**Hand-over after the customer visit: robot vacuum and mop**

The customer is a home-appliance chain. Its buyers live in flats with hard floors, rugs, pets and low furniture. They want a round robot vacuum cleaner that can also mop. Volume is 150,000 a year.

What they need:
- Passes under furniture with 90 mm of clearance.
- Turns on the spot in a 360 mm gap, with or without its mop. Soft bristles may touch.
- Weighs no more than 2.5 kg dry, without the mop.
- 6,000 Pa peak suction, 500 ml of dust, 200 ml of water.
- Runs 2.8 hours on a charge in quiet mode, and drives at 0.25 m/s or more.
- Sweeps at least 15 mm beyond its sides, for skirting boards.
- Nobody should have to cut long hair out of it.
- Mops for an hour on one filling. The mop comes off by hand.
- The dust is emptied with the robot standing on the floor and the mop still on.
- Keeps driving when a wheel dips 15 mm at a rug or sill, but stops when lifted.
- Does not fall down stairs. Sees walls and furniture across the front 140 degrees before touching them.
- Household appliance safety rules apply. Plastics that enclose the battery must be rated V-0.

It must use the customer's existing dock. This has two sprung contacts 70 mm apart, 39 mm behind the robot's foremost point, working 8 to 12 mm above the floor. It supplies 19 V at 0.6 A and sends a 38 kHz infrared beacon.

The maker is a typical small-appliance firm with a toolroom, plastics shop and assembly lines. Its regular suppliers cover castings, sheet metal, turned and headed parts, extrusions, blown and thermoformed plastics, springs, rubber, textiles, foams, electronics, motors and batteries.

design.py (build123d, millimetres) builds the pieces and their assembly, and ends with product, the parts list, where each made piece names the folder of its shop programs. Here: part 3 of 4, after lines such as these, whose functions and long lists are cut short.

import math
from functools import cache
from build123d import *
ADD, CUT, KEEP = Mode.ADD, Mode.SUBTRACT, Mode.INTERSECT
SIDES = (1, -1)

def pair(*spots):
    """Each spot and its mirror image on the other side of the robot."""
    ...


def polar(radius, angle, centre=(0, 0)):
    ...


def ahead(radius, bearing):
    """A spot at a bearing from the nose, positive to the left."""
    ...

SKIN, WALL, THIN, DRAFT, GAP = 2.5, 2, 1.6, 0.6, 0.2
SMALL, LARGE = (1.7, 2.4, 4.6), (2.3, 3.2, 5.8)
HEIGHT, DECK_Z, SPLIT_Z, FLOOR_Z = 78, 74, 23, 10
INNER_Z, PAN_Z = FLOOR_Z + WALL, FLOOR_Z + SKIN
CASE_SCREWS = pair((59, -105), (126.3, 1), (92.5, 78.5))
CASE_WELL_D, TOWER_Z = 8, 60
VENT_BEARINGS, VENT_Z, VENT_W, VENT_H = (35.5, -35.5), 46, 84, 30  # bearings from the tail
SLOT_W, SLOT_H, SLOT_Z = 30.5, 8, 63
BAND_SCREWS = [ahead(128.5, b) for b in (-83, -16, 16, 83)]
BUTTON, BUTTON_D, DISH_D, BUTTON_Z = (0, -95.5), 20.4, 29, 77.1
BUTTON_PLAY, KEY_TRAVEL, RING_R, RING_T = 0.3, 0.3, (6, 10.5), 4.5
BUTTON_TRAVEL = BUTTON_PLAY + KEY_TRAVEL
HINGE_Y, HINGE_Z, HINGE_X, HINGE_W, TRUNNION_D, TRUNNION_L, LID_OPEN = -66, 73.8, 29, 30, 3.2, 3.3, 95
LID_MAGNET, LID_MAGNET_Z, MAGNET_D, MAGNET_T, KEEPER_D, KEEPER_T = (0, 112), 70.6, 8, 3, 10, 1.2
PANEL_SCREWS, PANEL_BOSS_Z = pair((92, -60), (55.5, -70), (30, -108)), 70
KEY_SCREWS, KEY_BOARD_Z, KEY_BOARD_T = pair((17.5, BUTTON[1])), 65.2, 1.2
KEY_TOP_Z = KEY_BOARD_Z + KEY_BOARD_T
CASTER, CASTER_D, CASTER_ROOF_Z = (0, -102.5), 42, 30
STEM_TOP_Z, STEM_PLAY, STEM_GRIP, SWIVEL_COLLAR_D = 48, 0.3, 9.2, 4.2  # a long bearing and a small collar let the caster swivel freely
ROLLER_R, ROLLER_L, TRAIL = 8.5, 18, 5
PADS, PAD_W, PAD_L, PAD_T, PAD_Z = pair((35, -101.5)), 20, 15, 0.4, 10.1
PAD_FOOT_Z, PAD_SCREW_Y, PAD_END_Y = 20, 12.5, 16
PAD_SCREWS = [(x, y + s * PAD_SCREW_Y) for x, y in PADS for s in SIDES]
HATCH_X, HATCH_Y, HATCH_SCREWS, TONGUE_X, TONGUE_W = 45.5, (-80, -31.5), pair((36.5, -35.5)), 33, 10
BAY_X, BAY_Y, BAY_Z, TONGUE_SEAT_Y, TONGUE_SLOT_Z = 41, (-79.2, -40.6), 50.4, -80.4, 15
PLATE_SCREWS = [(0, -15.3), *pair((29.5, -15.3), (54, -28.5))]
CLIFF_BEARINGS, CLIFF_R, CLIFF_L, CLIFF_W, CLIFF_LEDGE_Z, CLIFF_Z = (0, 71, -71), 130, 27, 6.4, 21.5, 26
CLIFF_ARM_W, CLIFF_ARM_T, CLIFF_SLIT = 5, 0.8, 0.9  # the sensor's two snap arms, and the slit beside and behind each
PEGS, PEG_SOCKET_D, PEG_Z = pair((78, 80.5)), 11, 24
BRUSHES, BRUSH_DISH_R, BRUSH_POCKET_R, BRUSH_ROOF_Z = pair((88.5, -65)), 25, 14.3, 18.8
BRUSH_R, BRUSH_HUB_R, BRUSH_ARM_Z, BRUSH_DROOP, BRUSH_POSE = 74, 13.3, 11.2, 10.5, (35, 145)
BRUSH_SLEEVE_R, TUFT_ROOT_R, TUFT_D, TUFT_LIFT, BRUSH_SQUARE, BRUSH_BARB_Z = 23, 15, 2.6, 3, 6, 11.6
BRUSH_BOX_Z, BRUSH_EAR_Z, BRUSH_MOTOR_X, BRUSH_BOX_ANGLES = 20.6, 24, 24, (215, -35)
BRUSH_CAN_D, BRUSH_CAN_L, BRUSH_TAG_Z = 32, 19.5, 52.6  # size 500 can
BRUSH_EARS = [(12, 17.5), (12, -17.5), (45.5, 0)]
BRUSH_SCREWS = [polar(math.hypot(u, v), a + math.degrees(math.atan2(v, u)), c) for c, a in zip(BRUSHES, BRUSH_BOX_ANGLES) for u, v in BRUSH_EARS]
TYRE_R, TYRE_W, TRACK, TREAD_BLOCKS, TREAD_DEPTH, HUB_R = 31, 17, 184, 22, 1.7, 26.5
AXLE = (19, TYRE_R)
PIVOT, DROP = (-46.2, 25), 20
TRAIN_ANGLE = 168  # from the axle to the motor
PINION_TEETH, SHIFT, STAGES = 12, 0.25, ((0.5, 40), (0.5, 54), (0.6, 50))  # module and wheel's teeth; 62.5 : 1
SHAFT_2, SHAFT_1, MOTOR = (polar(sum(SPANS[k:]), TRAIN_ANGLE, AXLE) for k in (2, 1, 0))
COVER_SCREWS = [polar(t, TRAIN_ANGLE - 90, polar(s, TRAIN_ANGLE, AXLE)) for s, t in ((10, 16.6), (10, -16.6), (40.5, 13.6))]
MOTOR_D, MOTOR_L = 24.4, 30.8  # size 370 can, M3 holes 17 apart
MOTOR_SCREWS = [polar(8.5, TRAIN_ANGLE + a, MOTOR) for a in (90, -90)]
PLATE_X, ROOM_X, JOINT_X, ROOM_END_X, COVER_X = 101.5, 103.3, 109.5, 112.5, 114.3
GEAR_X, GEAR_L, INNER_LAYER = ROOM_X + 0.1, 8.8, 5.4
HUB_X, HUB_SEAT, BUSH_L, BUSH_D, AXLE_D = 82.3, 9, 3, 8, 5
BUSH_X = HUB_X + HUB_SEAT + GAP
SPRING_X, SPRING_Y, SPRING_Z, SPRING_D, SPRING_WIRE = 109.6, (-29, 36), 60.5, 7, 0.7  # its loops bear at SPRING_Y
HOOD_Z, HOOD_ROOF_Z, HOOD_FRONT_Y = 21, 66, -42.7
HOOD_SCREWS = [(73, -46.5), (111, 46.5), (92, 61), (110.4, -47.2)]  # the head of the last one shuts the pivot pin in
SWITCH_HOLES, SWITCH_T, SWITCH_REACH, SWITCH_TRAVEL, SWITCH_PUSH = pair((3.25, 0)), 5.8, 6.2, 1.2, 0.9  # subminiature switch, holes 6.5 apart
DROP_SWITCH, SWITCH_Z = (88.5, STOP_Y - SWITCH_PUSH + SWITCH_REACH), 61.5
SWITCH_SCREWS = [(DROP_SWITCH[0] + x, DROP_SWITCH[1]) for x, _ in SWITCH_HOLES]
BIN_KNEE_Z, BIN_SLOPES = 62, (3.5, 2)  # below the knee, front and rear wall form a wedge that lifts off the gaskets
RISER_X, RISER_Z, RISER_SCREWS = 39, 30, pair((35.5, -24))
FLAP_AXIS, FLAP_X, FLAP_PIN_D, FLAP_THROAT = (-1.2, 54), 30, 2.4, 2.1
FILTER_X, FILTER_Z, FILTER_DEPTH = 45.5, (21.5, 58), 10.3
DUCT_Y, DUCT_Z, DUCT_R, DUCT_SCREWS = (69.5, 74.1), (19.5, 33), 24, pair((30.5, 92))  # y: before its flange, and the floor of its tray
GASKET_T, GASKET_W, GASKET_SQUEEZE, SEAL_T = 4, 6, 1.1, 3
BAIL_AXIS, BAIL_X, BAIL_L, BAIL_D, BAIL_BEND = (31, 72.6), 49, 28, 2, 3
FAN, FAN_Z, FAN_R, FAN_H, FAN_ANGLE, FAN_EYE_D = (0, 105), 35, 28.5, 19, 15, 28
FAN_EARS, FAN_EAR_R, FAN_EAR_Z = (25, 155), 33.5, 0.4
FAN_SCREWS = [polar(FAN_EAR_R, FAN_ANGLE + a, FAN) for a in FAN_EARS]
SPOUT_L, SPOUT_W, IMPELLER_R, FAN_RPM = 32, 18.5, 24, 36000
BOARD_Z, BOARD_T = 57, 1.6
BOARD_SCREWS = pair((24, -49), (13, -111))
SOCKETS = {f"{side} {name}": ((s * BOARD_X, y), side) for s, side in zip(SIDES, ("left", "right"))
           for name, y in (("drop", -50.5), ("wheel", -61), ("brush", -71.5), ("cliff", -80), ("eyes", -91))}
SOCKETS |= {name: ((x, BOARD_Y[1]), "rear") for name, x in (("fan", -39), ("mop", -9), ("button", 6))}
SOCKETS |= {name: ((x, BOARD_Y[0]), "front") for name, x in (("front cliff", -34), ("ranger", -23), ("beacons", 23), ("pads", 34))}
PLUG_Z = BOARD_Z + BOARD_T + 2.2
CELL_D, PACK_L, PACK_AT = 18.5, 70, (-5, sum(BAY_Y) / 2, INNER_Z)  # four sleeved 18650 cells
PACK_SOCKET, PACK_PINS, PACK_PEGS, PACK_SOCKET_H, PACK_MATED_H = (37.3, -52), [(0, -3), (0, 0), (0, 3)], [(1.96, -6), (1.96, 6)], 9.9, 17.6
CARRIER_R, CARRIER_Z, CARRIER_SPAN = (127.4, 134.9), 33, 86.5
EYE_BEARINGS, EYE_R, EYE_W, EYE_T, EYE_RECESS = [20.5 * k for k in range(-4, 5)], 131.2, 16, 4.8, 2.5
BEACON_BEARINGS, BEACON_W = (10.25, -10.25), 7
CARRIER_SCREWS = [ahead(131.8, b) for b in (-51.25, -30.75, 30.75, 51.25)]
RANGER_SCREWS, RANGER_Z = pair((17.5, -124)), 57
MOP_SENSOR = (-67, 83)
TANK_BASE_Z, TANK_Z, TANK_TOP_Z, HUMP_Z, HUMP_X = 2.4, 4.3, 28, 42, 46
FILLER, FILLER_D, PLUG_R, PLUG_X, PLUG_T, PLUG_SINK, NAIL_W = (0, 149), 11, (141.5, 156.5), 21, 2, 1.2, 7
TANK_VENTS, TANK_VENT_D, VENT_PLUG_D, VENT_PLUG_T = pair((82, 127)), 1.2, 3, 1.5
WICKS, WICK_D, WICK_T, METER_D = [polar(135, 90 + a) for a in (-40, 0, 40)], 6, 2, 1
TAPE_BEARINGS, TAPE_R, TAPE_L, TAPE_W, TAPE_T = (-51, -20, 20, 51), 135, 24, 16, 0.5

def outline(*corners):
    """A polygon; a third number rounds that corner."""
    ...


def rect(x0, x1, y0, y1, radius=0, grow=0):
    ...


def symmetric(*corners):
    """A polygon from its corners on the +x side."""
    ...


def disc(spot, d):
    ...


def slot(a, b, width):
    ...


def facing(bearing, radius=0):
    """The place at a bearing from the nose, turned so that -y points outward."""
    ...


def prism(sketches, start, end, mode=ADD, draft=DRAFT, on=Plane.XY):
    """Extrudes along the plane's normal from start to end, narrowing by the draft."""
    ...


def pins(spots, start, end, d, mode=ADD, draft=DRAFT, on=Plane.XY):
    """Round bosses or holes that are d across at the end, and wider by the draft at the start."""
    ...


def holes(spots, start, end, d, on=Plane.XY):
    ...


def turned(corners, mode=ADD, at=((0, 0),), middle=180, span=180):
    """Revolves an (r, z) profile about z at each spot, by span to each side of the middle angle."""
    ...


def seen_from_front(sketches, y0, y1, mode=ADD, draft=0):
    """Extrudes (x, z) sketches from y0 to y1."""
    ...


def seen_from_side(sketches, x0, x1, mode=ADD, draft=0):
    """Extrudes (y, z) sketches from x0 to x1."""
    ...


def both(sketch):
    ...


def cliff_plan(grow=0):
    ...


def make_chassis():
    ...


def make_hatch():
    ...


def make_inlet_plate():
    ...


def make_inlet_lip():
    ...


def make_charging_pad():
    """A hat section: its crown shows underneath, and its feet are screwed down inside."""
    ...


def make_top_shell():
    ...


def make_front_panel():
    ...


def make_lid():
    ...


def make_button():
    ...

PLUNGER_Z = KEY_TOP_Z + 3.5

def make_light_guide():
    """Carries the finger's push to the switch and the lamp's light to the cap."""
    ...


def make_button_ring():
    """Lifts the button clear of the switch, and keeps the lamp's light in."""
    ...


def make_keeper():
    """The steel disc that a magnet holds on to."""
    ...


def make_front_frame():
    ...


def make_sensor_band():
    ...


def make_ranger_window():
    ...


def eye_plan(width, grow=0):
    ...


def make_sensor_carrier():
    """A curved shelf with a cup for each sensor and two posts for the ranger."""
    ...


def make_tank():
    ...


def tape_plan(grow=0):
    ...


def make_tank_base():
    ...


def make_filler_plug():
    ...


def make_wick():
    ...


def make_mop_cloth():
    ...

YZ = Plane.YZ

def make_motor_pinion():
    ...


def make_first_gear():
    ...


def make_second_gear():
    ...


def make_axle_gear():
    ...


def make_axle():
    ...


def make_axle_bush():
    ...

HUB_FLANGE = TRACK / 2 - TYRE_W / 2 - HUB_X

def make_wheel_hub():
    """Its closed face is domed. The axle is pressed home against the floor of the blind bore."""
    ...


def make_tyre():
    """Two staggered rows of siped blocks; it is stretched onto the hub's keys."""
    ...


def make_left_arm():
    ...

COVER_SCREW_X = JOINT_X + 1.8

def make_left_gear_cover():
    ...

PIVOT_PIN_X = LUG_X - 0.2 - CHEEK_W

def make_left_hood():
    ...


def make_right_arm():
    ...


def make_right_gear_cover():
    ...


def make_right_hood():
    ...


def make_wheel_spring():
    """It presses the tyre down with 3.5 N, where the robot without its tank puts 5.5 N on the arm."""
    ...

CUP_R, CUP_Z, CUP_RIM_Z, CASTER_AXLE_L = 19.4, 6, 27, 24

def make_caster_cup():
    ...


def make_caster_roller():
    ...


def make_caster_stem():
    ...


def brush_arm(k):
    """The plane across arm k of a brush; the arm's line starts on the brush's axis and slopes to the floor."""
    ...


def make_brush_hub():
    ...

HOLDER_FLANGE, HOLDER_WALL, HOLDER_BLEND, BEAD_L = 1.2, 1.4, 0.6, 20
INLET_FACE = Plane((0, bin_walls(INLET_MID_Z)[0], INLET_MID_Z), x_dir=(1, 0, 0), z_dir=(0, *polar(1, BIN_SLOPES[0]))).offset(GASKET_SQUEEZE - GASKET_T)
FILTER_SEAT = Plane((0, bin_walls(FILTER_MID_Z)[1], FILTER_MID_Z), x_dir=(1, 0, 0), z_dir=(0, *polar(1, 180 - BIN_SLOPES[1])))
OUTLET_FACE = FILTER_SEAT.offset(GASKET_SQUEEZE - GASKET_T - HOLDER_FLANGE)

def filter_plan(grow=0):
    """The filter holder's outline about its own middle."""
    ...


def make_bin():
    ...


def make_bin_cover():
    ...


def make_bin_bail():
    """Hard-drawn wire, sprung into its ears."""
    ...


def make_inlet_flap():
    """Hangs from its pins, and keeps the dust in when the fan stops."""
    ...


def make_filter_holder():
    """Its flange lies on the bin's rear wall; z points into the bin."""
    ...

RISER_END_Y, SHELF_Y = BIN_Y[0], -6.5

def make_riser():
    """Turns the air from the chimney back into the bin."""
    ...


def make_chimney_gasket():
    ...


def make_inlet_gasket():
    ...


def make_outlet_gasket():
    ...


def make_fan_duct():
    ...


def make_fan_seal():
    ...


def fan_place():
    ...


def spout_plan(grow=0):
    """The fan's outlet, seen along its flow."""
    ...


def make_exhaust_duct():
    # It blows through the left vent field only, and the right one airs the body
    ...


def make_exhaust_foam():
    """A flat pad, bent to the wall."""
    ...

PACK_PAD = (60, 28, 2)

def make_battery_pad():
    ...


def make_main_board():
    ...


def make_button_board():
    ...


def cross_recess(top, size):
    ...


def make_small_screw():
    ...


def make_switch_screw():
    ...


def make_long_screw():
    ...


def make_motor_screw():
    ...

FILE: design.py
@cache
def make_flat_screw():
    """ISO 7050 ST2.9 x 9.5, from the top of its head."""
    with BuildPart() as screw:
        turned([(0, 0), (2.75, 0), (2.75, -0.4), (1.45, -1.7), (1.45, -7.2), (0.3, -9.5), (0, -9.5)])
        cross_recess(0, 3)
    return screw.part


@cache
def dowel(d, length):
    with BuildPart() as pin:
        pins([(0, 0)], 0, length, d, draft=0)
        chamfer(pin.edges().filter_by(GeomType.CIRCLE), d / 10)
    return pin.part


@cache
def make_magnet():
    with BuildPart() as magnet:
        pins([(0, 0)], 0, MAGNET_T, MAGNET_D, draft=0)
        chamfer(magnet.edges().filter_by(GeomType.CIRCLE), 0.15)
    return magnet.part

@cache
def make_wheel_motor():
    """The can with its front face on z = 0, and the Hall board on its terminals."""
    with BuildPart() as motor:
        turned([(0, 1.6), (3.2, 1.6), (3.2, 0), (MOTOR_D / 2, 0, 0.8), (MOTOR_D / 2, -MOTOR_L, 0.5), (0, -MOTOR_L)])
        prism(both(rect(8, 8.6, -1, 1)), -MOTOR_L, -MOTOR_L - 1, draft=0)
        pins([(0, 0)], -MOTOR_L - 1, -MOTOR_L - 2.2, 22, draft=0)
        prism([rect(7.6, 11, -4.5, 4.5), rect(-9.6, -7.6, -2, 2)], -MOTOR_L - 2.2, -MOTOR_L - 5.5, draft=0)
        holes([(0, 0)], 2, -MOTOR_L - 3, 2.1)
        holes([(0, 8.5), (0, -8.5)], 0, -4, 3)
    return motor.part


@cache
def make_wheel_rotor():
    """The motor's shaft with the encoder's magnet disc."""
    with BuildPart() as rotor:
        pins([(0, 0)], 7.2, -MOTOR_L - 3, 2, draft=0)
        pins([(0, 0)], -MOTOR_L - 2.4, -MOTOR_L - 5, 14, draft=0)
    return rotor.part


@cache
def make_drop_switch():
    """Hangs under the hood's roof; the arm's finger presses its plunger in the last 2 mm of the wheel's drop."""
    with BuildPart() as switch:
        prism(rect(-6.4, 6.4, -1.8, 4.7), 0, -SWITCH_T, draft=0)
        prism(both(rect(6.4, 8.4, -0.8, 2.8)), -2.6, -4.8, draft=0)
        prism(rect(-1.55, 1.55, 1.5, 4.7), -2.55, -4.85, CUT, 0)
        holes(SWITCH_HOLES, 0, -SWITCH_T, 2.15)
    return switch.part


@cache
def make_drop_plunger():
    with BuildPart() as plunger:
        prism(rect(-1.5, 1.5, 1.5 + SWITCH_TRAVEL, SWITCH_REACH), -2.6, -4.8, draft=0)
    return plunger.part


@cache
def make_brush_motor():
    """A flat motor standing on its gearbox; the output is on the z axis."""
    top, motor = BRUSH_BOX_Z + 10, (BRUSH_MOTOR_X, 0)
    with BuildPart() as unit:
        prism(slot((0, 0), motor, 27) + disc(motor, BRUSH_CAN_D + 1), BRUSH_BOX_Z, top, draft=0)
        prism([slot(ear, (min(ear[0], BRUSH_MOTOR_X), 0), 6.4) for ear in BRUSH_EARS], BRUSH_EAR_Z, BRUSH_EAR_Z + WALL, draft=0)
        r, end = BRUSH_CAN_D / 2, top + BRUSH_CAN_L
        turned([(0, top), (r, top), (r, end, 1), (3, end), (3, end + 1), (0, end + 1)], at=[motor])
        prism([rect(BRUSH_MOTOR_X - 1, BRUSH_MOTOR_X + 1, s * 8, s * 8.5) for s in SIDES], end, BRUSH_TAG_Z, draft=0)
        holes(BRUSH_EARS, BRUSH_EAR_Z, top, SMALL[1])
        holes([(0, 0)], BRUSH_BOX_Z, top - 2, 8.5)
    return unit.part


@cache
def make_brush_shaft():
    half = BRUSH_SQUARE / 2
    with BuildPart() as shaft:
        pins([(0, 0)], 15, BRUSH_BOX_Z + 7.9, 8.4, draft=0)
        prism(rect(-half, half, -half, half, 0.6), 15, 9.2, draft=0)
        chamfer(shaft.faces().sort_by(Axis.Z)[0].edges(), 0.4)
        barbs = [(half + out, BRUSH_BARB_Z - down) for out, down in ((-0.1, -0.1), (0.45, 0.4), (0.45, 0.7), (-0.1, 1.9))]
        seen_from_front(symmetric(*barbs), -1.5, 1.5)
        prism(rect(-0.8, 0.8, -half, half), 9.2, 14, CUT, 0)
    return shaft.part


@cache
def make_bristle_tuft():
    """Along z from the brush's axis: a tight root that opens into a fan of bristles, which the floor bends up."""
    neck = BRUSH_SLEEVE_R + 12
    with BuildPart() as tuft:
        pins([(0, 0)], TUFT_ROOT_R, neck + 1, TUFT_D, draft=0)
        for k in range(-3, 4):
            root, tip = Vector(0.4 * (-1) ** k, 0.25 * k, neck), Vector(0.2 * (-1) ** k - TUFT_LIFT, 1.3 * k, BRUSH_R)
            add(Solid.make_cylinder(0.42, (tip - root).length, Plane(root, z_dir=tip - root)))
    return tuft.part


@cache
def make_fan():
    """Volute, spout, ears and the motor with its driver."""
    with BuildPart() as fan:
        turned([(0, 0), (FAN_R, 0, 2.5), (FAN_R, FAN_H, 2.5), (15, FAN_H), (15, FAN_H + 7, 1), (0, FAN_H + 7)])
        prism(Pos(0.02, 0) * spout_plan(0.03), 2, SPOUT_L, draft=0, on=YZ)
        prism([slot(polar(FAN_EAR_R, a), polar(FAN_R - 2, a), 7) for a in FAN_EARS], FAN_EAR_Z, FAN_EAR_Z + WALL, draft=0)
        prism(rect(-13, 13, -11, 11, 3), FAN_H + 7, FAN_H + 8.6, draft=0)
        prism(rect(-13, -7, -5, 5), FAN_H + 8.6, FAN_H + 13, draft=0)
        turned([(0, -1), (FAN_EYE_D / 2, -1), (FAN_EYE_D / 2, 1.3), (FAN_R - 1.3, 1.3, 1.2), (FAN_R - 1.3, FAN_H - 1.3, 1.2), (2.05, FAN_H - 1.3), (2.05, FAN_H + 5), (0, FAN_H + 5)], CUT)
        prism(spout_plan(-1.4), 3, SPOUT_L, CUT, 0, YZ)
        holes([polar(FAN_EAR_R, a) for a in FAN_EARS], FAN_EAR_Z, FAN_EAR_Z + WALL, LARGE[1])
    return fan.part


@cache
def make_impeller():
    with BuildPart() as impeller:
        turned([(0, 8), (3, 8), (8, 13), (IMPELLER_R, 13), (IMPELLER_R, 14.2), (2, 14.2), (2, FAN_H + 4.9), (0, FAN_H + 4.9)])
        turned([(FAN_EYE_D / 2, 2), (FAN_EYE_D / 2 + 1, 2), (IMPELLER_R, 5), (IMPELLER_R, 6), (FAN_EYE_D / 2, 3)])
        prism([slot(polar(12, 40 * k), polar(IMPELLER_R - 0.7, 40 * k - 38), 0.9) for k in range(9)], 13, 3.6, draft=0)
    return impeller.part


@cache
def make_battery():
    with BuildPart() as pack:
        seen_from_side(rect(-CELL_D, CELL_D, 0, 2 * CELL_D, CELL_D / 2), -PACK_L / 2, PACK_L / 2)
        chamfer(pack.faces().filter_by(Axis.X).edges(), 1)
    return pack.part


@cache
def make_battery_socket():
    """Hangs from the board's underside at z = 0, with its catch toward the pack."""
    with BuildPart() as socket:
        prism(rect(-1.9, 2.47, -6.33, 6.33), 0, -PACK_SOCKET_H, draft=0)
        pins(PACK_PINS, 0, 3.2, 0.95, draft=0)
        pins(PACK_PEGS, 0, 2.6, 1.2, draft=0)
        seen_from_front(outline((-1.9, -6.5), (-3.3, -6.5), (-1.9, -9)), -0.7, 0.7)
        prism(rect(-1.4, 1.4, -4.4, 4.4), -PACK_SOCKET_H, -0.8, CUT, 0)
    return socket.part


@cache
def make_battery_plug():
    """On the pack's lead; a thumb on its lever frees it."""
    end = -PACK_MATED_H
    lever = outline((-1.9, end + 3), (-1.9, end + 4.5), (-3.4, end + 4.5), (-3.4, -6.4), (-2.7, -6.4), (-3.4, -5), (-4.4, -5), (-4.4, end), (-3.4, end), (-3.4, end + 3))
    with BuildPart() as plug:
        prism(rect(-1.9, 1.9, -4.93, 4.93), -PACK_SOCKET_H, end, draft=0)
        prism(rect(-1.35, 1.35, -4.35, 4.35), -PACK_SOCKET_H, -3.1, draft=0)
        seen_from_front(lever, -1.7, 1.7)
        holes(PACK_PINS, end, 0, 1.9)
    return plug.part


@cache
def make_cliff_sensor():
    """Emitter and detector in two slanted tubes, under a small board. Two barbed arms hang from its flange, and snap under the pocket's ledge."""
    flank, barb, catch, tip = CLIFF_W / 2 - 0.8, CLIFF_W / 2 - 0.25, CLIFF_LEDGE_Z - 0.1, CLIFF_LEDGE_Z - 2
    back, half = flank - CLIFF_ARM_T, CLIFF_ARM_W / 2
    with BuildPart() as sensor:
        prism(cliff_plan(-0.8), CLIFF_Z, CLIFF_Z - 7.5, draft=0)
        prism([rect(-half - CLIFF_SLIT, half + CLIFF_SLIT, s * (back - CLIFF_SLIT), s * barb) for s in SIDES], CLIFF_Z, tip - 0.3, CUT, 0)
        seen_from_side(both(outline((back, CLIFF_Z), (back, tip), (flank - 0.1, tip), (barb, catch), (flank, catch), (flank, CLIFF_Z))), -half, half)
        prism(cliff_plan(1), CLIFF_Z, CLIFF_Z + 1.2, draft=0)
        prism(rect(-3, 3, -2, 2), CLIFF_Z + 1.2, CLIFF_Z + 4.5, draft=0)
        for s in SIDES:
            add(Solid.make_cylinder(1.7, 6, Plane((s * 5.5, 0, CLIFF_Z - 8.5), z_dir=(s * 0.3, 0, 1))), mode=CUT)
    return sensor.part


def eye(width, lenses):
    """Stands in a cup of the carrier, on a split peg that snaps through the shelf. The peg's two arms spring from the floor of a recess."""
    face, r, barb = EYE_T / 2 - 0.1, SMALL[1] / 2, -WALL - 0.1
    with BuildPart() as sensor:
        turned([(0, EYE_RECESS), (r - 0.05, EYE_RECESS), (r - 0.05, barb), (r + 0.3, barb), (r - 0.25, barb - 1.6), (0, barb - 1.6)])
        prism(both(rect(0.55, 2, -0.7, 0.7)), EYE_RECESS, barb - 2, KEEP, 0)
        prism(eye_plan(width, -0.1) - rect(-2, 2, -r, r), 0, EYE_RECESS, draft=0)
        prism(eye_plan(width, -0.1), EYE_RECESS, 12, draft=0)
        prism(rect(-3, 3, -1.5, face), 12, 15, draft=0)
        pins([(x, 7.5) for x in lenses], face, face + 1, 4.4, draft=25, on=Plane.XZ)
    return sensor.part


@cache
def make_obstacle_sensor():
    return eye(EYE_W, (-4.8, 4.8))


@cache
def make_beacon_receiver():
    return eye(BEACON_W, (0,))


@cache
def make_ranger():
    y = RANGER_SCREWS[0][1]
    with BuildPart() as ranger:
        prism(rect(-14, 14, y - 10, y + 2.5, 1.5), RANGER_Z, SLOT_Z + 4.5, draft=0)
        prism(slot(*RANGER_SCREWS, 5.6), RANGER_Z, RANGER_Z + WALL, draft=0)
        holes(RANGER_SCREWS, RANGER_Z, RANGER_Z + WALL, SMALL[1])
        holes([(s * 6.5, SLOT_Z) for s in SIDES], -y + 10, -y + 8.5, 6, Plane.XZ)
    return ranger.part


@cache
def make_mop_sensor():
    with BuildPart() as sensor:
        prism(rect(-2.5, 2.5, -5, 5, 0.5), 0, 4, draft=0)
    return sensor.part


@cache
def make_key_switch():
    with BuildPart() as switch:
        prism(rect(-3, 3, -3, 3), 0, 2.5, draft=0)
        holes([(0, 0)], 2.5, 1.2, 3.6)
    return switch.part


@cache
def make_key_plunger():
    with BuildPart() as plunger:
        pins([(0, 0)], 1.2 + KEY_TRAVEL, PLUNGER_Z - KEY_TOP_Z, 3.5, draft=0)
    return plunger.part


@cache
def make_tape():
    """One half of a hook-and-loop patch."""
    with BuildPart() as tape:
        prism(tape_plan(), 0, TAPE_T, draft=0)
    return tape.part


@cache
def make_vent_plug():
    """Lets air into the tank, and no water out."""
    with BuildPart() as plug:
        pins([(0, 0)], 0, VENT_PLUG_T, VENT_PLUG_D, draft=0)
    return plug.part


# ---------------------------------------------------------------- places

def across(side, x, spot, angle=TRAIN_ANGLE):
    """On a shaft of a wheel module, with z pointing outboard."""
    return Plane((side * x, *spot), x_dir=(0, *polar(1, angle)), z_dir=(side, 0, 0)).location


def from_above(spots, z):
    return [Pos(x, y, z) for x, y in spots]


def from_below(spots, z):
    return [Pos(x, y, z) * Rot(180, 0, 0) for x, y in spots]


def brush_place(k):
    return Pos(*BRUSHES[k]) * Rot(0, 0, BRUSH_POSE[k])


FILTER_PLACE = FILTER_SEAT.location
MESH_T, PLEAT_T = 0.3, 10
ROLLER_AT = (0, CASTER[1] + TRAIL, ROLLER_R)


@cache
def make_filter_mesh():
    with BuildPart() as mesh:
        prism(filter_plan(-HOLDER_WALL - HOLDER_BLEND - 0.1), 0, MESH_T, draft=0)
    return mesh.part


@cache
def make_hepa_filter():
    """Pleated paper in a soft frame."""
    half = FILTER_X - HOLDER_WALL - 1.4
    folds = [(-half + k * half / 12, 0.6 if k % 2 else PLEAT_T - 0.9) for k in range(25)]
    with BuildPart() as hepa:
        prism(filter_plan(-HOLDER_WALL - 0.05) - filter_plan(-HOLDER_WALL - 1.4), 0, PLEAT_T, draft=0)
        chamfer(faces().sort_by(Axis.Z)[-1].outer_wire().edges(), 0.3)
        seen_from_front(outline(*folds, *[(x, z + 0.6) for x, z in reversed(folds)]), -15.6, 15.6)
    return hepa.part


if __name__ == "__main__":
    small, long, flat = make_small_screw(), make_long_screw(), make_flat_screw()
    mesh_z = FILTER_DEPTH - 1.2 - MESH_T
    assembly = Compound(children=[
        Location() * make_chassis(),  # Chassis-1
        Location() * make_top_shell(),  # Top shell-1
        Location() * make_front_frame(),  # Front frame-1
        Location() * make_sensor_band(),  # Sensor band-1
        Location() * make_ranger_window(),  # Ranger window-1
        Location() * make_front_panel(),  # Front panel-1
        Location() * make_lid(),  # Lid-1
        Pos(*LID_MAGNET, LID_MAGNET_Z) * make_magnet(),  # Lid magnet-1
        Pos(*BUTTON) * make_button(),  # Button-1
        Pos(*BUTTON) * make_light_guide(),  # Light guide-1
        Pos(*BUTTON, KEY_TOP_Z) * make_button_ring(),  # Button ring-1
        Pos(*BUTTON, KEY_BOARD_Z) * make_button_board(),  # Button board-1
        Pos(*BUTTON, KEY_TOP_Z) * make_key_switch(),  # Tact switch-1
        Pos(*BUTTON, KEY_TOP_Z) * make_key_plunger(),  # Tact plunger-1
        Location() * make_hatch(),  # Hatch-1
        Location() * make_inlet_plate(),  # Inlet plate-1
        Location() * make_inlet_lip(),  # Inlet lip-1
        *[place * make_charging_pad() for place in from_above(PADS, PAD_Z)],  # Charging pad
        Location() * make_left_hood(),  # Left hood-1
        Location() * make_right_hood(),  # Right hood-1
        Location() * make_left_arm(),  # Left arm-1
        Location() * make_right_arm(),  # Right arm-1
        Location() * make_left_gear_cover(),  # Left gear cover-1
        Location() * make_right_gear_cover(),  # Right gear cover-1
        *[across(s, PLATE_X, MOTOR) * make_wheel_motor() for s in SIDES],  # Wheel motor
        *[across(s, PLATE_X, MOTOR) * make_wheel_rotor() for s in SIDES],  # Wheel rotor
        *[across(s, GEAR_X, MOTOR) * make_motor_pinion() for s in SIDES],  # Motor pinion
        *[across(s, GEAR_X, SHAFT_1) * make_first_gear() for s in SIDES],  # First gear
        *[across(s, GEAR_X, SHAFT_2) * make_second_gear() for s in SIDES],  # Second gear
        *[across(s, GEAR_X, AXLE) * make_axle_gear() for s in SIDES],  # Axle gear
        *[across(s, PLATE_X + 0.1, spot) * dowel(2, 12) for s in SIDES for spot in (SHAFT_1, SHAFT_2)],  # Gear pin
        *[across(s, HUB_X, AXLE) * make_axle() for s in SIDES],  # Axle
        *[across(s, x, AXLE) * make_axle_bush() for s in SIDES for x in (BUSH_X, ROOM_X - BUSH_L)],  # Axle bush
        *[across(s, HUB_X, AXLE, 270) * make_wheel_hub() for s in SIDES],  # Wheel hub
        *[across(s, HUB_X + HUB_FLANGE, AXLE, 270) * make_tyre() for s in SIDES],  # Tyre
        *[across(s, PIVOT_PIN_X, PIVOT) * dowel(3, 28) for s in SIDES],  # Pivot pin
        *[Pos(s * SPRING_X, SPRING_Y[0], SPRING_Z) * Rot(-90, 0, 0) * make_wheel_spring() for s in SIDES],  # Wheel spring
        *[Pos(s * DROP_SWITCH[0], DROP_SWITCH[1], SWITCH_Z) * Rot(0, 0, 180) * make_drop_switch() for s in SIDES],  # Drop switch
        *[Pos(s * DROP_SWITCH[0], DROP_SWITCH[1], SWITCH_Z) * Rot(0, 0, 180) * make_drop_plunger() for s in SIDES],  # Drop plunger
        Pos(*CASTER) * make_caster_cup(),  # Caster cup-1
        Pos(*CASTER, STEM_TOP_Z + STEM_PLAY) * make_caster_stem(),  # Caster stem-1
        Pos(*ROLLER_AT) * Rot(0, 90, 0) * make_caster_roller(),  # Caster roller-1
        across(1, -CASTER_AXLE_L / 2, ROLLER_AT[1:]) * dowel(3, CASTER_AXLE_L),  # Caster axle-1
        *[Pos(*spot) * Rot(0, 0, a) * make_brush_motor() for spot, a in zip(BRUSHES, BRUSH_BOX_ANGLES)],  # Brush motor
        *[brush_place(k) * make_brush_shaft() for k in (0, 1)],  # Brush shaft
        *[brush_place(k) * make_brush_hub() for k in (0, 1)],  # Brush hub
        *[brush_place(k) * brush_arm(arm).location * make_bristle_tuft() for k in (0, 1) for arm in range(3)],  # Bristle tuft
        Location() * make_riser(),  # Riser-1
        Pos(0, SHELF_Y, RISER_Z - 0.15) * Rot(-DRAFT, 0, 0) * Pos(0, -SHELF_Y, -SEAL_T) * make_chimney_gasket(),  # Chimney gasket-1
        INLET_FACE.location * make_inlet_gasket(),  # Inlet gasket-1
        Location() * make_bin(),  # Bin-1
        Location() * make_bin_cover(),  # Bin cover-1
        Pos(0, *BAIL_AXIS) * make_bin_bail(),  # Bin bail-1
        Pos(0, *FLAP_AXIS) * Rot(BIN_SLOPES[0], 0, 0) * make_inlet_flap(),  # Inlet flap-1
        FILTER_PLACE * make_filter_holder(),  # Filter holder-1
        FILTER_PLACE * Pos(0, 0, mesh_z) * make_filter_mesh(),  # Filter mesh-1
        FILTER_PLACE * Pos(0, 0, mesh_z - PLEAT_T) * make_hepa_filter(),  # HEPA filter-1
        OUTLET_FACE.location * make_outlet_gasket(),  # Outlet gasket-1
        Location() * make_fan_duct(),  # Fan duct-1
        Pos(*FAN, DUCT_Z[1] - 0.05) * Rot(-DRAFT, 0, 0) * make_fan_seal(),  # Fan seal-1
        fan_place() * make_fan(),  # Fan-1
        fan_place() * make_impeller(),  # Impeller-1
        fan_place() * make_exhaust_duct(),  # Exhaust duct-1
        *[Pos(0, 0, VENT_Z) * Rot(0, 0, -b) * make_exhaust_foam() for b in VENT_BEARINGS],  # Exhaust foam
        Pos(0, 0, BOARD_Z) * make_main_board(),  # Main board-1
        Pos(*PACK_SOCKET, BOARD_Z) * make_battery_socket(),  # Battery socket-1
        Pos(*PACK_SOCKET, BOARD_Z) * make_battery_plug(),  # Battery plug-1
        Pos(*PACK_AT) * make_battery(),  # Battery-1
        Pos(*PACK_AT[:2], BAY_Z - PACK_PAD[2]) * make_battery_pad(),  # Battery pad-1
        Location() * make_sensor_carrier(),  # Sensor carrier-1
        *[Pos(0, 0, CARRIER_Z + WALL) * facing(b, EYE_R) * make_obstacle_sensor() for b in EYE_BEARINGS],  # Obstacle sensor
        *[Pos(0, 0, CARRIER_Z + WALL) * facing(b, EYE_R) * make_beacon_receiver() for b in BEACON_BEARINGS],  # Beacon receiver
        *[facing(b, CLIFF_R) * make_cliff_sensor() for b in CLIFF_BEARINGS],  # Cliff sensor
        Location() * make_ranger(),  # Ranger-1
        Pos(*MOP_SENSOR, 20) * make_mop_sensor(),  # Mop sensor-1
        Location() * make_tank(),  # Tank-1
        Location() * make_tank_base(),  # Tank base-1
        Pos(*FILLER, HUMP_Z - PLUG_SINK) * make_filler_plug(),  # Filler plug-1
        *[place * make_vent_plug() for place in from_above(TANK_VENTS, TANK_TOP_Z - VENT_PLUG_T)],  # Vent plug
        *[place * make_wick() for place in from_above(WICKS, TANK_BASE_Z)],  # Wick
        Location() * make_mop_cloth(),  # Mop cloth-1
        *[Pos(0, 0, TANK_BASE_Z + TAPE_T) * facing(180 + b, TAPE_R) * make_tape() for b in TAPE_BEARINGS],  # Hook tape
        *[Pos(0, 0, TANK_BASE_Z) * facing(180 + b, TAPE_R) * make_tape() for b in TAPE_BEARINGS],  # Loop tape
        *[place * make_magnet() for place in from_above(PEGS, PEG_Z - MAGNET_T)],  # Tank magnet
        *[place * make_keeper() for place in (*from_above(PEGS, PEG_Z), Pos(*LID_MAGNET, HEIGHT - SKIN - KEEPER_T))],  # Keeper
        *[place * long for place in from_below(CASE_SCREWS, TOWER_Z - WALL)],  # Case screw
        *[place * flat for place in from_below(PLATE_SCREWS, FLOOR_Z)],  # Plate screw
        *[place * flat for place in from_below(HATCH_SCREWS, FLOOR_Z)],  # Hatch screw
        *[place * small for place in from_above(pair(*HOOD_SCREWS), HOOD_Z + WALL)],  # Hood screw
        *[place * make_switch_screw() for place in from_below(pair(*SWITCH_SCREWS), SWITCH_Z - SWITCH_T)],  # Switch screw
        *[across(s, ROOM_X, spot) * make_motor_screw() for s in SIDES for spot in MOTOR_SCREWS],  # Motor screw
        *[across(s, COVER_SCREW_X, spot) * small for s in SIDES for spot in COVER_SCREWS],  # Cover screw
        *[place * small for place in from_above(BRUSH_SCREWS, BRUSH_EAR_Z + WALL)],  # Brush screw
        *[place * small for place in from_above(PAD_SCREWS, PAD_FOOT_Z + PAD_T)],  # Pad screw
        *[place * small for place in from_above(BAND_SCREWS, SPLIT_Z + WALL)],  # Band screw
        *[place * small for place in from_above(CARRIER_SCREWS, CARRIER_Z + WALL)],  # Carrier screw
        *[place * small for place in from_above(RANGER_SCREWS, RANGER_Z + WALL)],  # Ranger screw
        *[place * small for place in from_above(RISER_SCREWS, RISER_Z + 2.05)],  # Riser screw
        *[place * small for place in from_above(DUCT_SCREWS, DUCT_Z[0] + 2.01)],  # Duct screw
        *[place * long for place in from_above(FAN_SCREWS, FAN_Z + FAN_EAR_Z + WALL)],  # Fan screw
        *[place * small for place in from_above(BOARD_SCREWS, BOARD_Z + BOARD_T)],  # Board screw
        *[place * small for place in from_below(KEY_SCREWS, KEY_BOARD_Z)],  # Button board screw
        *[place * small for place in from_below(PANEL_SCREWS, PANEL_BOSS_Z - THIN)],  # Panel screw
    ])

    # ------------------------------------------------------------ product

    def copies(name, *numbers):
        return [f"{name}-{n}" for n in numbers]

    def first(name, count):
        return copies(name, *range(1, count + 1))

    def made(name, material, finish, **more):
        return {name: {"folder": name.lower().replace(" ", "_"), "material": material, "finish": finish, **more}}

    def bought(name, what, finish=None, material=None, grams=None, **more):
        facts = {"bought": what, "finish": finish, "material": material, "grams": grams, **more}
        return {name: {key: value for key, value in facts.items() if value is not None}}

    def put(names, way=None, travel=90, **more):
        return {"put": names if isinstance(names, list) else [names], **({"from": way, "travel": travel} if way else {}), **more}

    def hinge(name, on, moves, at, axis, **more):
        return {"name": name, "type": "hinge", "on": on, "moves": moves, "at": list(at), "axis": list(axis), **more}

    WHITE, BLACK, UP, DOWN = "#e9ebee plastic", "#1e2022 plastic", [0, 0, 1], [0, 0, -1]
    MODULES = (("Left", 1, 1), ("Right", -1, 2))
    wheel_motor = "RF-370 DC motor 12 V 5600 rpm 0.25 A with knurled shaft and Hall encoder"
    brush_motor = "DC gear motor for a side brush, size 500, 12 V 0.15 A 150 rpm, 50:1"
    blower = "brushless motor with centrifugal fan and driver, 14.4 V 28 W 36000 rpm 6000 Pa"
    tact_switch, tape = "tact switch 6 x 6 x 3.5, 2.5 N", "hook-and-loop patch 24 x 16"
    drop_switch = "subminiature microswitch 30 V 0.1 A"
    flat_thread = [{"male": True, "d": 2.9, "pitch": -1.1, "from": [0, 0, -1.7], "to": [0, 0, -9.5]}]
    motor_threads = [{"male": False, "d": 3, "pitch": 0.5, "from": [0, s * 8.5, 0], "to": [0, s * 8.5, -4]} for s in SIDES]

    pieces = {}
    for entry in [
        made("Chassis", "PC-ABS V0", "#2b2e31 plastic"), made("Top shell", "ABS", WHITE), made("Front frame", "ABS", WHITE),
        made("Sensor band", "PC", "#2f3438 plastic"), made("Ranger window", "acrylic", "#101012 plastic"),
        made("Front panel", "ABS", WHITE), made("Lid", "ABS", WHITE), made("Button", "ABS", WHITE), made("Light guide", "PC", "clear"),
        made("Button ring", "foam", "black foam"), made("Keeper", "steel DC01", "zinc steel"), made("Chimney gasket", "foam", "dark grey foam"),
        made("Hatch", "PC-ABS V0", "#2b2e31 plastic"), made("Inlet plate", "ABS", "#2b2e31 plastic"), made("Inlet lip", "rubber NR", "black rubber"),
        made("Charging pad", "brass C260", "nickel"),
        *[made(f"{side} {part}", "ABS", BLACK) for side, _, _ in MODULES for part in ("hood", "arm", "gear cover")],
        made("Motor pinion", "acetal (POM)", "white plastic"), made("First gear", "PA6", "#e6dfc8 plastic"),
        made("Second gear", "acetal (POM)", "white plastic"), made("Axle gear", "PA6", "#e6dfc8 plastic"),
        made("Axle", "cold-heading steel C10C", "zinc steel"), made("Axle bush", "sintered bronze", "bronze"),
        made("Wheel hub", "PA6", BLACK), made("Tyre", "TPE", "#3a3d40 plastic"), made("Wheel spring", "stainless steel 304", "stainless steel"),
        made("Caster cup", "acetal (POM)", BLACK), made("Caster stem", "cold-heading steel C10C", "zinc steel"), made("Caster roller", "PA6", "#7f9690 plastic"),
        made("Brush hub", "TPU", "#33362f plastic"), made("Riser", "ABS", BLACK), made("Inlet gasket", "foam", "dark grey foam"),
        made("Bin", "ABS", "clear"), made("Bin cover", "ABS", "clear"), made("Bin bail", "stainless steel 304", "stainless steel", flexible=True),
        made("Inlet flap", "PP", "grey plastic"), made("Filter holder", "ABS", "grey plastic"), made("Outlet gasket", "foam", "dark grey foam"),
        made("Fan duct", "ABS", "grey plastic"), made("Fan seal", "foam", "dark grey foam"), made("Exhaust duct", "ABS", BLACK),
        made("Exhaust foam", "foam", "black foam"), made("Battery pad", "foam", "black foam"), made("Sensor carrier", "ABS", BLACK),
        made("Main board", "FR4", "green plastic"), made("Button board", "FR4", "green plastic"),
        made("Tank", "ABS", "#141516 plastic"), made("Tank base", "ABS", "#141516 plastic"), made("Filler plug", "silicone", "#20dcd0 plastic"),
        made("Wick", "felt", "white felt"), made("Mop cloth", "fabric", "#b5d0d6 fabric"),
        bought("Wheel motor", wheel_motor, "zinc steel", "steel", 51, threads=motor_threads), bought("Wheel rotor", wheel_motor, "dark grey plastic", "steel", 3.5),
        bought("Brush motor", brush_motor, "light grey plastic", "plastic", 56), bought("Brush shaft", brush_motor, "white plastic", "acetal (POM)", 2),
        bought("Fan", blower, "white plastic", "plastic", 100), bought("Impeller", blower, "light grey plastic", "plastic", 20),
        bought("Tact switch", tact_switch, "black plastic", "plastic", 0.2), bought("Tact plunger", tact_switch, "black plastic", "plastic", 0.05),
        bought("Drop switch", drop_switch, "black plastic", "plastic", 1), bought("Drop plunger", drop_switch, "red plastic", "plastic", 0.05),
        bought("Battery", "lithium-ion battery pack 4S1P 18650 14.4 V 2600 mAh with protection board and thermistor", "#2a7fd4 plastic", "plastic", 200),
        bought("Battery socket", "Molex Micro-Fit 3.0 header 43650-0315, 5 A", "black plastic", "plastic", 1),
        bought("Battery plug", "Molex Micro-Fit 3.0 receptacle 43645-0300, 5 A", "black plastic", "plastic", 1),
        bought("Obstacle sensor", "infrared PSD triangulation sensor 3.3 V, analogue output", "black plastic", "plastic", 2),
        bought("Beacon receiver", "38 kHz infrared receiver module 3.3 V", "black plastic", "plastic", 1),
        bought("Cliff sensor", "infrared cliff sensor module 3.3 V", "black plastic", "plastic", 2.5),
        bought("Ranger", "time-of-flight laser range sensor 3.3 V, class 1", "black plastic", "plastic", 7),
        bought("Mop sensor", "Hall sensor module 3.3 V", "black plastic", "plastic", 0.5),
        bought("Bristle tuft", "nylon bristle tuft 2.6 x 59", "black plastic", "PA6", 0.3, flexible=True),
        bought("Filter mesh", "stainless filter mesh, 80 mesh", "stainless steel", "stainless steel 304", 2),
        bought("HEPA filter", "pleated HEPA filter H11 88 x 34 x 10", "white plastic", "paper", 8),
        bought("Hook tape", tape, "black plastic", "PA6", 0.2), bought("Loop tape", tape, "white plastic", "PA6", 0.2),
        bought("Vent plug", "water-repellent porous PE vent plug 3 x 1.5", "white plastic", "HDPE", 0.01),
        bought("Gear pin", "ISO2338 2x12"), bought("Pivot pin", "ISO2338 3x28"), bought("Caster axle", "ISO2338 3x24"),
        bought("Tank magnet", "MAGNET 8x3"), bought("Lid magnet", "MAGNET 8x3"), bought("Switch screw", "TAPPING 2x10"),
        bought("Motor screw", "ISO7045 M3x5"),  # it comes with a locking patch on its thread
        *[bought(f"{use} screw", "countersunk tapping screw ISO 7050 ST2.9 x 9.5, cross recess", "blackened steel", "steel", 0.45, threads=flat_thread) for use in ("Plate", "Hatch")],
        *[bought(f"{use} screw", "TAPPING 2.9x9.5") for use in ("Case", "Fan")],
        *[bought(f"{use} screw", "TAPPING 2.2x6.5") for use in ("Hood", "Cover", "Brush", "Pad", "Band", "Carrier", "Ranger", "Riser", "Duct", "Board", "Button board", "Panel")],
    ]:
        pieces.update(entry)

    bin_copies = ["Bin-1", "Bin cover-1", "Filter holder-1", "Filter mesh-1", "HEPA filter-1"]

    bodies = {
        "body": ["Chassis-1"], "lid": ["Lid-1", "Keeper-3"], "button": ["Button-1", "Light guide-1"], "key": ["Tact plunger-1"],
        "caster": ["Caster cup-1", "Caster stem-1", "Caster axle-1"], "roller": ["Caster roller-1"], "impeller": ["Impeller-1"],
        "bin": bin_copies, "bail": ["Bin bail-1"], "flap": ["Inlet flap-1"],
    }
    joints = [
        # A magnet holds the lid shut, and its weight holds it open past the upright
        hinge("lid", "body", "lid", (0, HINGE_Y, HINGE_Z), (1, 0, 0), range=[0, LID_OPEN], holds_by="hand"),
        {"name": "button", "type": "slide", "on": "body", "moves": "button", "at": [*BUTTON, BUTTON_Z], "axis": DOWN, "range": [0, BUTTON_TRAVEL], "holds_by": ["Button ring-1", "Light guide-1"]},
        {"name": "key", "type": "slide", "on": "body", "moves": "key", "at": [*BUTTON, PLUNGER_Z - 1], "axis": DOWN, "range": [0, KEY_TRAVEL]},
        hinge("caster swivel", "body", "caster", (*CASTER, CASTER_ROOF_Z + 4), UP),
        hinge("caster roller", "caster", "roller", ROLLER_AT, (1, 0, 0)),
        hinge("fan", "body", "impeller", (*FAN, FAN_Z + FAN_H + 2), UP),
        # The bin is free after 65 mm; the range goes on until it has passed the open lid
        {"name": "bin", "type": "slide", "on": "body", "moves": "bin", "at": [0, BAIL_AXIS[0], 40], "axis": UP, "range": [0, 260], "loose": True, "after": {"lid": LID_OPEN}},
        hinge("bail", "bin", "bail", (0, *BAIL_AXIS), (1, 0, 0), range=[0, 180], after={"lid": LID_OPEN}),
        hinge("flap", "bin", "flap", (0, *FLAP_AXIS), (1, 0, 0), range=[0, 75], holds_by="load"),
    ]
    joins = [
        ["Front frame-1", "Sensor band-1", "weld"], ["Ranger window-1", "Front frame-1", "glue"], ["Light guide-1", "Button-1", "glue"],
        ["Button ring-1", "Button board-1", "glue"], ["Lid magnet-1", "Top shell-1", "glue"], ["Keeper-3", "Lid-1", "glue"],
        ["Battery socket-1", "Main board-1", "solder"], ["Battery plug-1", "Battery socket-1", "snap"], ["Chimney gasket-1", "Riser-1", "glue"],
        ["Tact switch-1", "Button board-1", "solder"], ["Caster stem-1", "Caster cup-1", "press"], ["Caster axle-1", "Caster cup-1", "snap"],
        ["Inlet gasket-1", "Riser-1", "glue"], ["Outlet gasket-1", "Fan duct-1", "glue"], ["Fan seal-1", "Fan duct-1", "glue"],
        ["Exhaust duct-1", "Fan-1", "glue"], ["Battery pad-1", "Chassis-1", "glue"], ["Mop sensor-1", "Chassis-1", "glue"],
        ["Bin cover-1", "Bin-1", "snap"], ["Inlet flap-1", "Bin-1", "snap"], ["Filter holder-1", "Bin-1", "snap"], ["HEPA filter-1", "Filter holder-1", "press"], ["Filter mesh-1", "Filter holder-1", "glue"],
        ["Tank base-1", "Tank-1", "weld"], ["Filler plug-1", "Tank-1", "press"], *[[plug, "Tank-1", "press"] for plug in first("Vent plug", 2)],
        *[[foam, "Top shell-1", "glue"] for foam in first("Exhaust foam", 2)],
        *[[sensor, "Sensor carrier-1", "snap"] for sensor in first("Obstacle sensor", 9) + first("Beacon receiver", 2)],
        *[[sensor, "Chassis-1", "snap"] for sensor in first("Cliff sensor", 3)], *[[wick, "Tank base-1", "press"] for wick in first("Wick", 3)],
        *[[patch, "Tank base-1", "glue"] for patch in first("Hook tape", 4)], *[[patch, "Mop cloth-1", "sew"] for patch in first("Loop tape", 4)],
    ]
    stops = [{"joint": "lid", "at": 0, "between": ["Lid-1", "Top shell-1"]}, {"joint": "lid", "at": LID_OPEN, "between": ["Lid-1", "Top shell-1"]},
             {"joint": "button", "at": 0, "between": ["Button-1", "Front panel-1"]}, {"joint": "key", "at": KEY_TRAVEL, "between": ["Tact plunger-1", "Tact switch-1"]},
             *[{"joint": "bail", "at": at, "between": ["Bin bail-1", "Bin cover-1"]} for at in (0, 180)]]
    # The impeller's rim runs at 90 m/s, which gives 6000 Pa at a pressure coefficient of 0.61; the peak is 21 W at the shaft
    drives = [{"joint": "fan", "by": ["Fan-1", "Impeller-1"], "rated": 0.005, "peak": 0.0055, "speed": 6 * FAN_RPM}]
    followers, bends = [{"joint": "key", "between": ["Tact plunger-1", "Light guide-1"], "toward": -1}], [["Button ring-1", "Light guide-1"]]
    couples, springs, modules, brushes = [], [], [], []

    for side, s, n in MODULES:
        low, out, back = side.lower(), [s, 0, 0], [-s, 0, 0]
        arm, hood, cover = f"{side} arm-1", f"{side} hood-1", f"{side} gear cover-1"
        motor, rotor, pinion, gear_1, gear_2, gear_3, axle, hub, tyre, spring, switch, pivot_pin, shaft, brush = (f"{name}-{n}" for name in (
            "Wheel motor", "Wheel rotor", "Motor pinion", "First gear", "Second gear", "Axle gear", "Axle", "Wheel hub", "Tyre", "Wheel spring", "Drop switch",
            "Pivot pin", "Brush shaft", "Brush hub"))
        bushes, gear_pins, motor_screws = (copies(name, 2 * n - 1, 2 * n) for name in ("Axle bush", "Gear pin", "Motor screw"))
        cover_screws, tufts = (copies(name, 3 * n - 2, 3 * n - 1, 3 * n) for name in ("Cover screw", "Bristle tuft"))
        bodies |= {f"{low} arm": [arm, cover, motor, *bushes, *gear_pins, *motor_screws, *cover_screws], f"{low} wheel": [axle, gear_3, hub, tyre],
                   f"{low} second gear": [gear_2], f"{low} first gear": [gear_1], f"{low} rotor": [rotor, pinion], f"{low} brush": [shaft, brush, *tufts],
                   f"{low} plunger": [f"Drop plunger-{n}"]}
        joints += [hinge(f"{low} suspension", "body", f"{low} arm", (s * TRACK / 2, *PIVOT), (-1, 0, 0), range=[0, DROP], lifted=True),
                   *[hinge(f"{low} {name}", f"{low} arm", f"{low} {name}", (s * x, *spot), (1, 0, 0))
                     for name, x, spot in (("wheel", TRACK / 2, AXLE), ("second gear", GEAR_X + 4, SHAFT_2), ("first gear", GEAR_X + 4, SHAFT_1), ("rotor", TRACK / 2, MOTOR))],
                   hinge(f"{low} brush", "body", f"{low} brush", (*BRUSHES[n - 1], BRUSH_EAR_Z), (0, 0, -s)),
                   {"name": f"{low} switch", "type": "slide", "on": "body", "moves": f"{low} plunger", "at": [s * DROP_SWITCH[0], DROP_SWITCH[1] - 3.7, SWITCH_Z - 3.7], "axis": [0, 1, 0], "range": [0, SWITCH_TRAVEL]}]
        followers.append({"joint": f"{low} switch", "between": [f"Drop plunger-{n}", arm], "toward": -1})
        couples += [{"follows": f"{low} {follower}", "drive": f"{low} {driver}", "ratio": -STAGES[stage][1] / PINION_TEETH, "between": between}
                    for follower, driver, stage, between in (("second gear", "wheel", 2, [gear_2, gear_3]), ("first gear", "second gear", 1, [gear_1, gear_2]), ("rotor", "first gear", 0, [pinion, gear_1]))]
        # The wheel's peak is the motor's torque at its 0.6 A limit, through 62.5 : 1 at 70 %; 540 degrees a second is 0.29 m/s
        drives += [{"joint": f"{low} wheel", "by": [motor, rotor], "rated": 0.12, "peak": 0.45, "speed": 540},
                   {"joint": f"{low} brush", "by": [f"Brush motor-{n}", shaft], "rated": 0.03, "peak": 0.08, "speed": 900}]
        stops += [{"joint": f"{low} suspension", "at": at, "between": [arm, hood]} for at in (0, DROP)]
        springs.append({"copy": spring, "from": [f"{low} arm", [s * SPRING_X, SPRING_Y[0], SPRING_Z]], "to": ["body", [s * SPRING_X, SPRING_Y[1], SPRING_Z]]})
        bends += [[tuft, "Inlet lip-1"] for tuft in tufts]
        joins += [*[[part, arm, "press"] for part in bushes + gear_pins],
                  [pinion, rotor, "press"], [gear_3, axle, "press"], [hub, axle, "press"], [tyre, hub, "press"], [brush, shaft, "snap"], *[[brush, tuft, "overmould"] for tuft in tufts],
                  [f"Tank magnet-{n}", "Tank-1", "glue"], [f"Keeper-{n}", "Chassis-1", "glue"], [f"Tank magnet-{n}", f"Keeper-{n}", "magnet"]]
        modules += [
            {"group": f"{low} axle", "steps": [put(axle), put(gear_3, back, 35)]},
            {"group": f"{low} wheel", "steps": [put(hub), put(tyre, out, 25)]},
            {"group": f"{low} hood", "steps": [put(hood), put([switch, f"Drop plunger-{n}"], DOWN, 55), put(copies("Switch screw", n, n + 2), DOWN, 55)]},
            {"group": f"{low} wheel module", "steps": [
                put(arm), put(bushes[0], back, 20), put(bushes[1], out, 20), put(gear_pins, out, 20), put([motor, rotor], back, 35), put(motor_screws, out, 20), put(pinion, out, 20),
                # The wheel is pressed on while the case is open, with the axle's head on an anvil
                put(f"@{low} axle", out, 40), put(f"@{low} wheel", back, 45), put(gear_1, out, 20), put(gear_2, out, 20), put(cover, out, 20), put(cover_screws, out, 20),
                put(f"@{low} hood", UP, 60), put(pivot_pin, out, 45), put(spring, UP, 20)]},
            put(f"@{low} wheel module", UP), put(copies("Hood screw", n, n + 2, n + 4, n + 6), UP)]
        # The tufts are not pushed in: they stand in the mould, and the hub is moulded over them
        brushes += [{"group": f"{low} brush", "steps": [put(brush), *[put(tuft, list(Plane(brush_place(n - 1) * brush_arm(k).location).z_dir), 15) for k, tuft in enumerate(tufts)]]},
                    put(f"@{low} brush", DOWN, 25)]

    behind_filter = list(-FILTER_SEAT.z_dir)
    order = [
        put("Chassis-1"), put("Inlet lip-1", DOWN, 20), put("Inlet plate-1", DOWN, 20), put(first("Plate screw", 5), DOWN, 20),
        put(first("Charging pad", 2), UP), put(first("Pad screw", 4), UP), put(first("Cliff sensor", 3), UP), put(first("Keeper", 2), DOWN, 25), put("Mop sensor-1", UP),
        {"group": "caster", "steps": [put("Caster axle-1"), put("Caster roller-1", [1, 0, 0], 30), put("Caster cup-1", UP, 25)]},
        put("@caster", DOWN, 35), put("Caster stem-1", UP),
        *[put([f"Brush motor-{n}", f"Brush shaft-{n}"], UP) for n in (1, 2)], put(first("Brush screw", 6), UP), *modules,
        {"group": "riser", "steps": [put("Riser-1"), put("Inlet gasket-1", [0, 1, 0], 10), put("Chimney gasket-1", DOWN, 10)]}, put("@riser", UP), put(first("Riser screw", 2), UP),
        {"group": "fan duct", "steps": [put("Fan duct-1"), put("Outlet gasket-1", [0, -1, 0], 10), put("Fan seal-1", UP, 40)]}, put("@fan duct", UP), put(first("Duct screw", 2), UP),
        {"group": "fan", "steps": [put(["Fan-1", "Impeller-1"]), put("Exhaust duct-1", [*polar(1, FAN_ANGLE), 0], 20)]}, put("@fan", UP), put(first("Fan screw", 2), UP),
        {"group": "nose", "steps": [put("Front frame-1"), put("Ranger window-1", [0, 1, 0], 150), put("Sensor band-1", [0, 1, 0], 150)]},
        put("@nose", UP), put(first("Band screw", 4), UP),
        {"group": "sensors", "steps": [put("Sensor carrier-1"), put(first("Obstacle sensor", 9) + first("Beacon receiver", 2), UP, 30), put("Ranger-1", UP, 15), put(first("Ranger screw", 2), UP, 20)]},
        put("@sensors", UP), put(first("Carrier screw", 4), UP),
        {"group": "main board", "steps": [put("Main board-1"), put("Battery socket-1", DOWN, 10)]}, put("@main board", UP), put(first("Board screw", 4), UP),
        {"group": "lid", "steps": [put("Lid-1"), put("Keeper-3", DOWN, 10)]},
        {"group": "button", "steps": [put("Button-1"), put("Light guide-1", DOWN, 10)]},
        {"group": "button board", "steps": [put("Button board-1"), put(["Tact switch-1", "Tact plunger-1"], UP, 10), put("Button ring-1", UP, 10)]},
        {"group": "filter", "steps": [put("Filter holder-1"), put("Filter mesh-1", behind_filter, 20), put("HEPA filter-1", behind_filter, 20)]},
        {"group": "bin cover", "steps": [put("Bin cover-1"), put("Bin bail-1", UP, 15)]},
        {"group": "bin", "steps": [put("Bin-1"), put("Inlet flap-1", UP, 45), put("@filter", behind_filter, 20), put("@bin cover", UP, 20)]},
        {"group": "top", "steps": [
            put("Top shell-1"), *[put(f"Exhaust foam-{n}", path=[[*polar(3, 270 - b), 0], [0, 0, -50]]) for n, b in zip((1, 2), VENT_BEARINGS)],
            put("@button board", DOWN, 60), put(first("Button board screw", 2), DOWN, 60), put("@button", UP, 15), put("Lid magnet-1", UP, 10),
            put("@bin", UP), put("@lid", UP, 25), put("Front panel-1", UP, 20), put(first("Panel screw", 6), DOWN, 60)]},
        put("@top", UP), put(first("Case screw", 6), DOWN, 70),
        put("Battery pad-1", DOWN, 60), put("Battery plug-1", DOWN, 60), put("Battery-1", DOWN, 60),
        put("Hatch-1", path=[[0, 3, 0], [0, 0, -25]], turn={"at": [0, HATCH_Y[0], INNER_Z], "axis": [1, 0, 0], "angle": -20}), put(first("Hatch screw", 2), DOWN, 20), *brushes,
        {"group": "cloth", "steps": [put("Mop cloth-1"), put(first("Loop tape", 4), UP, 5)]},
        {"group": "tank", "steps": [put("Tank base-1"), put("Tank-1", UP, 15), put(first("Tank magnet", 2), UP, 30), put("Filler plug-1", UP, 15), put(first("Vent plug", 2), UP, 20),
                                    put(first("Wick", 3), DOWN, 10), put(first("Hook tape", 4), DOWN, 5), put("@cloth", DOWN, 10)]},
        put("@tank", DOWN, 50),
    ]

    def lead(d, colours, *corners, ends_on="body", pitch=None):
        """Wires side by side along straight runs, with a bend of over three diameters at each corner."""
        spots, colours, pitch = [Vector(corner) for corner in corners], colours.split(), pitch or d
        ways = [(b - a).normalized() for a, b in zip(spots, spots[1:])]
        beside, half = ways[0].cross(Vector(UP)).normalized(), (len(colours) - 1) / 2
        stations = [(spots[0], ways[0], beside)]
        for spot, before, after in zip(spots[1:], ways, ways[1:]):
            angle, normal = before.get_angle(after), before.cross(after).normalized()
            radius = 3.2 * d + half * pitch * beside.cross(normal).length
            back = max(radius * math.tan(math.radians(angle / 2)), d)
            stations.append((spot - before * back, before, beside))
            beside = beside.rotate(Axis((0, 0, 0), normal), angle)
            stations.append((spot + after * back, after, beside))
        stations.append((spots[-1], ways[-1], beside))
        carriers = ["body"] * (len(stations) - 2) + [ends_on] * 2
        return [{"d": d, "finish": f"{colour} plastic", "through": [[on, [round(v, 2) for v in spot + beside * (k - half) * pitch], [round(v, 3) for v in way]]
                                                                    for on, (spot, way, beside) in zip(carriers, stations)]} for k, colour in enumerate(colours)]

    def out_of(socket, run, aside=0):
        """The mouth of a socket of the main board, and a spot straight in front of it."""
        (x, y), edge = SOCKETS[socket]
        dx, dy = {"left": (1, 0), "right": (-1, 0), "rear": (0, 1), "front": (0, -1)}[edge]
        return [(x + dx * t + abs(dy) * aside, y + dy * t + abs(dx) * aside, PLUG_Z) for t in (0, run)]

    def rim(bearing, z, radius=EYE_R + 0.4):
        return (*ahead(radius, bearing), z)

    # Rails
    #   Dock, 19 V 0.6 A: two pads > "pads" socket > BQ24650 charger, 16.8 V 0.53 A, which starts by itself and reads the pack's thermistor > battery
    #   Battery, 14.4 V 5 A at most: protected pack > its plug, in the bay > socket under the main board > 5 A fuse > main switch > motor rail
    #   The button closes the main switch, and the processor holds it until it is idle or the pack is low; switched off, the robot draws 0.04 mA
    #   Logic, 3.3 V 0.6 A: AP63203, fed through one diode from the motor rail and another from the dock
    # Loads; the 12 V motors get their voltage by PWM
    #   Wheel motors, 0.6 A limit: a DRV8870 each; their Hall encoders go to the processor; six cores, "wheel" sockets
    #   Brush motors, 0.4 A stalled: an AO3400A each, with flyback diode and shunt; two wires, "brush" sockets
    #     Red runs from the motor rail's pin to one tag of the left motor and to the other tag of the right one, so the brushes turn opposite ways
    #   Fan, 2 A: its own driver on the battery rail, with PWM in and speed pulse out; four cores, "fan" socket
    #   Obstacle sensors: a supply chain on each side, and a signal core from each to the "eyes" sockets, read through a 74HC4051. Ranger: I2C, "ranger" socket
    #   Button and its lamp: four cores, "button" socket. At a press, a dropped wheel or a cliff the processor stops the drives
    # Plugs: JST ZH for the dock (1 A), SH for the drop switches, XH for the fan; GH with 2 ways for the brushes, 6 for the wheels, 7 for the obstacle sensors,
    #   and 3 or 4 for the other sensors and the button. Plugs that fit each other's sockets have the same pin-out
    eye_z, eye_top, plug_angle, cliff_z, over_hood = CARRIER_Z + WALL + 13.5, CARRIER_Z + WALL + 15, 1.3, CLIFF_Z + 3, HOOD_ROOF_Z + 3.6
    TWO, THREE, FOUR, cables = "red black", "red black white", "red black white blue", []
    EYE_WAYS = ((2.5, (55, 69), PLUG_Z + 1.5), (1.25, (), PLUG_Z), (-1.25, (), PLUG_Z), (-2.5, (37, 29), 56.5), (-3.75, (35, 24, 12), 54.5))  # aside, bearings passed, height
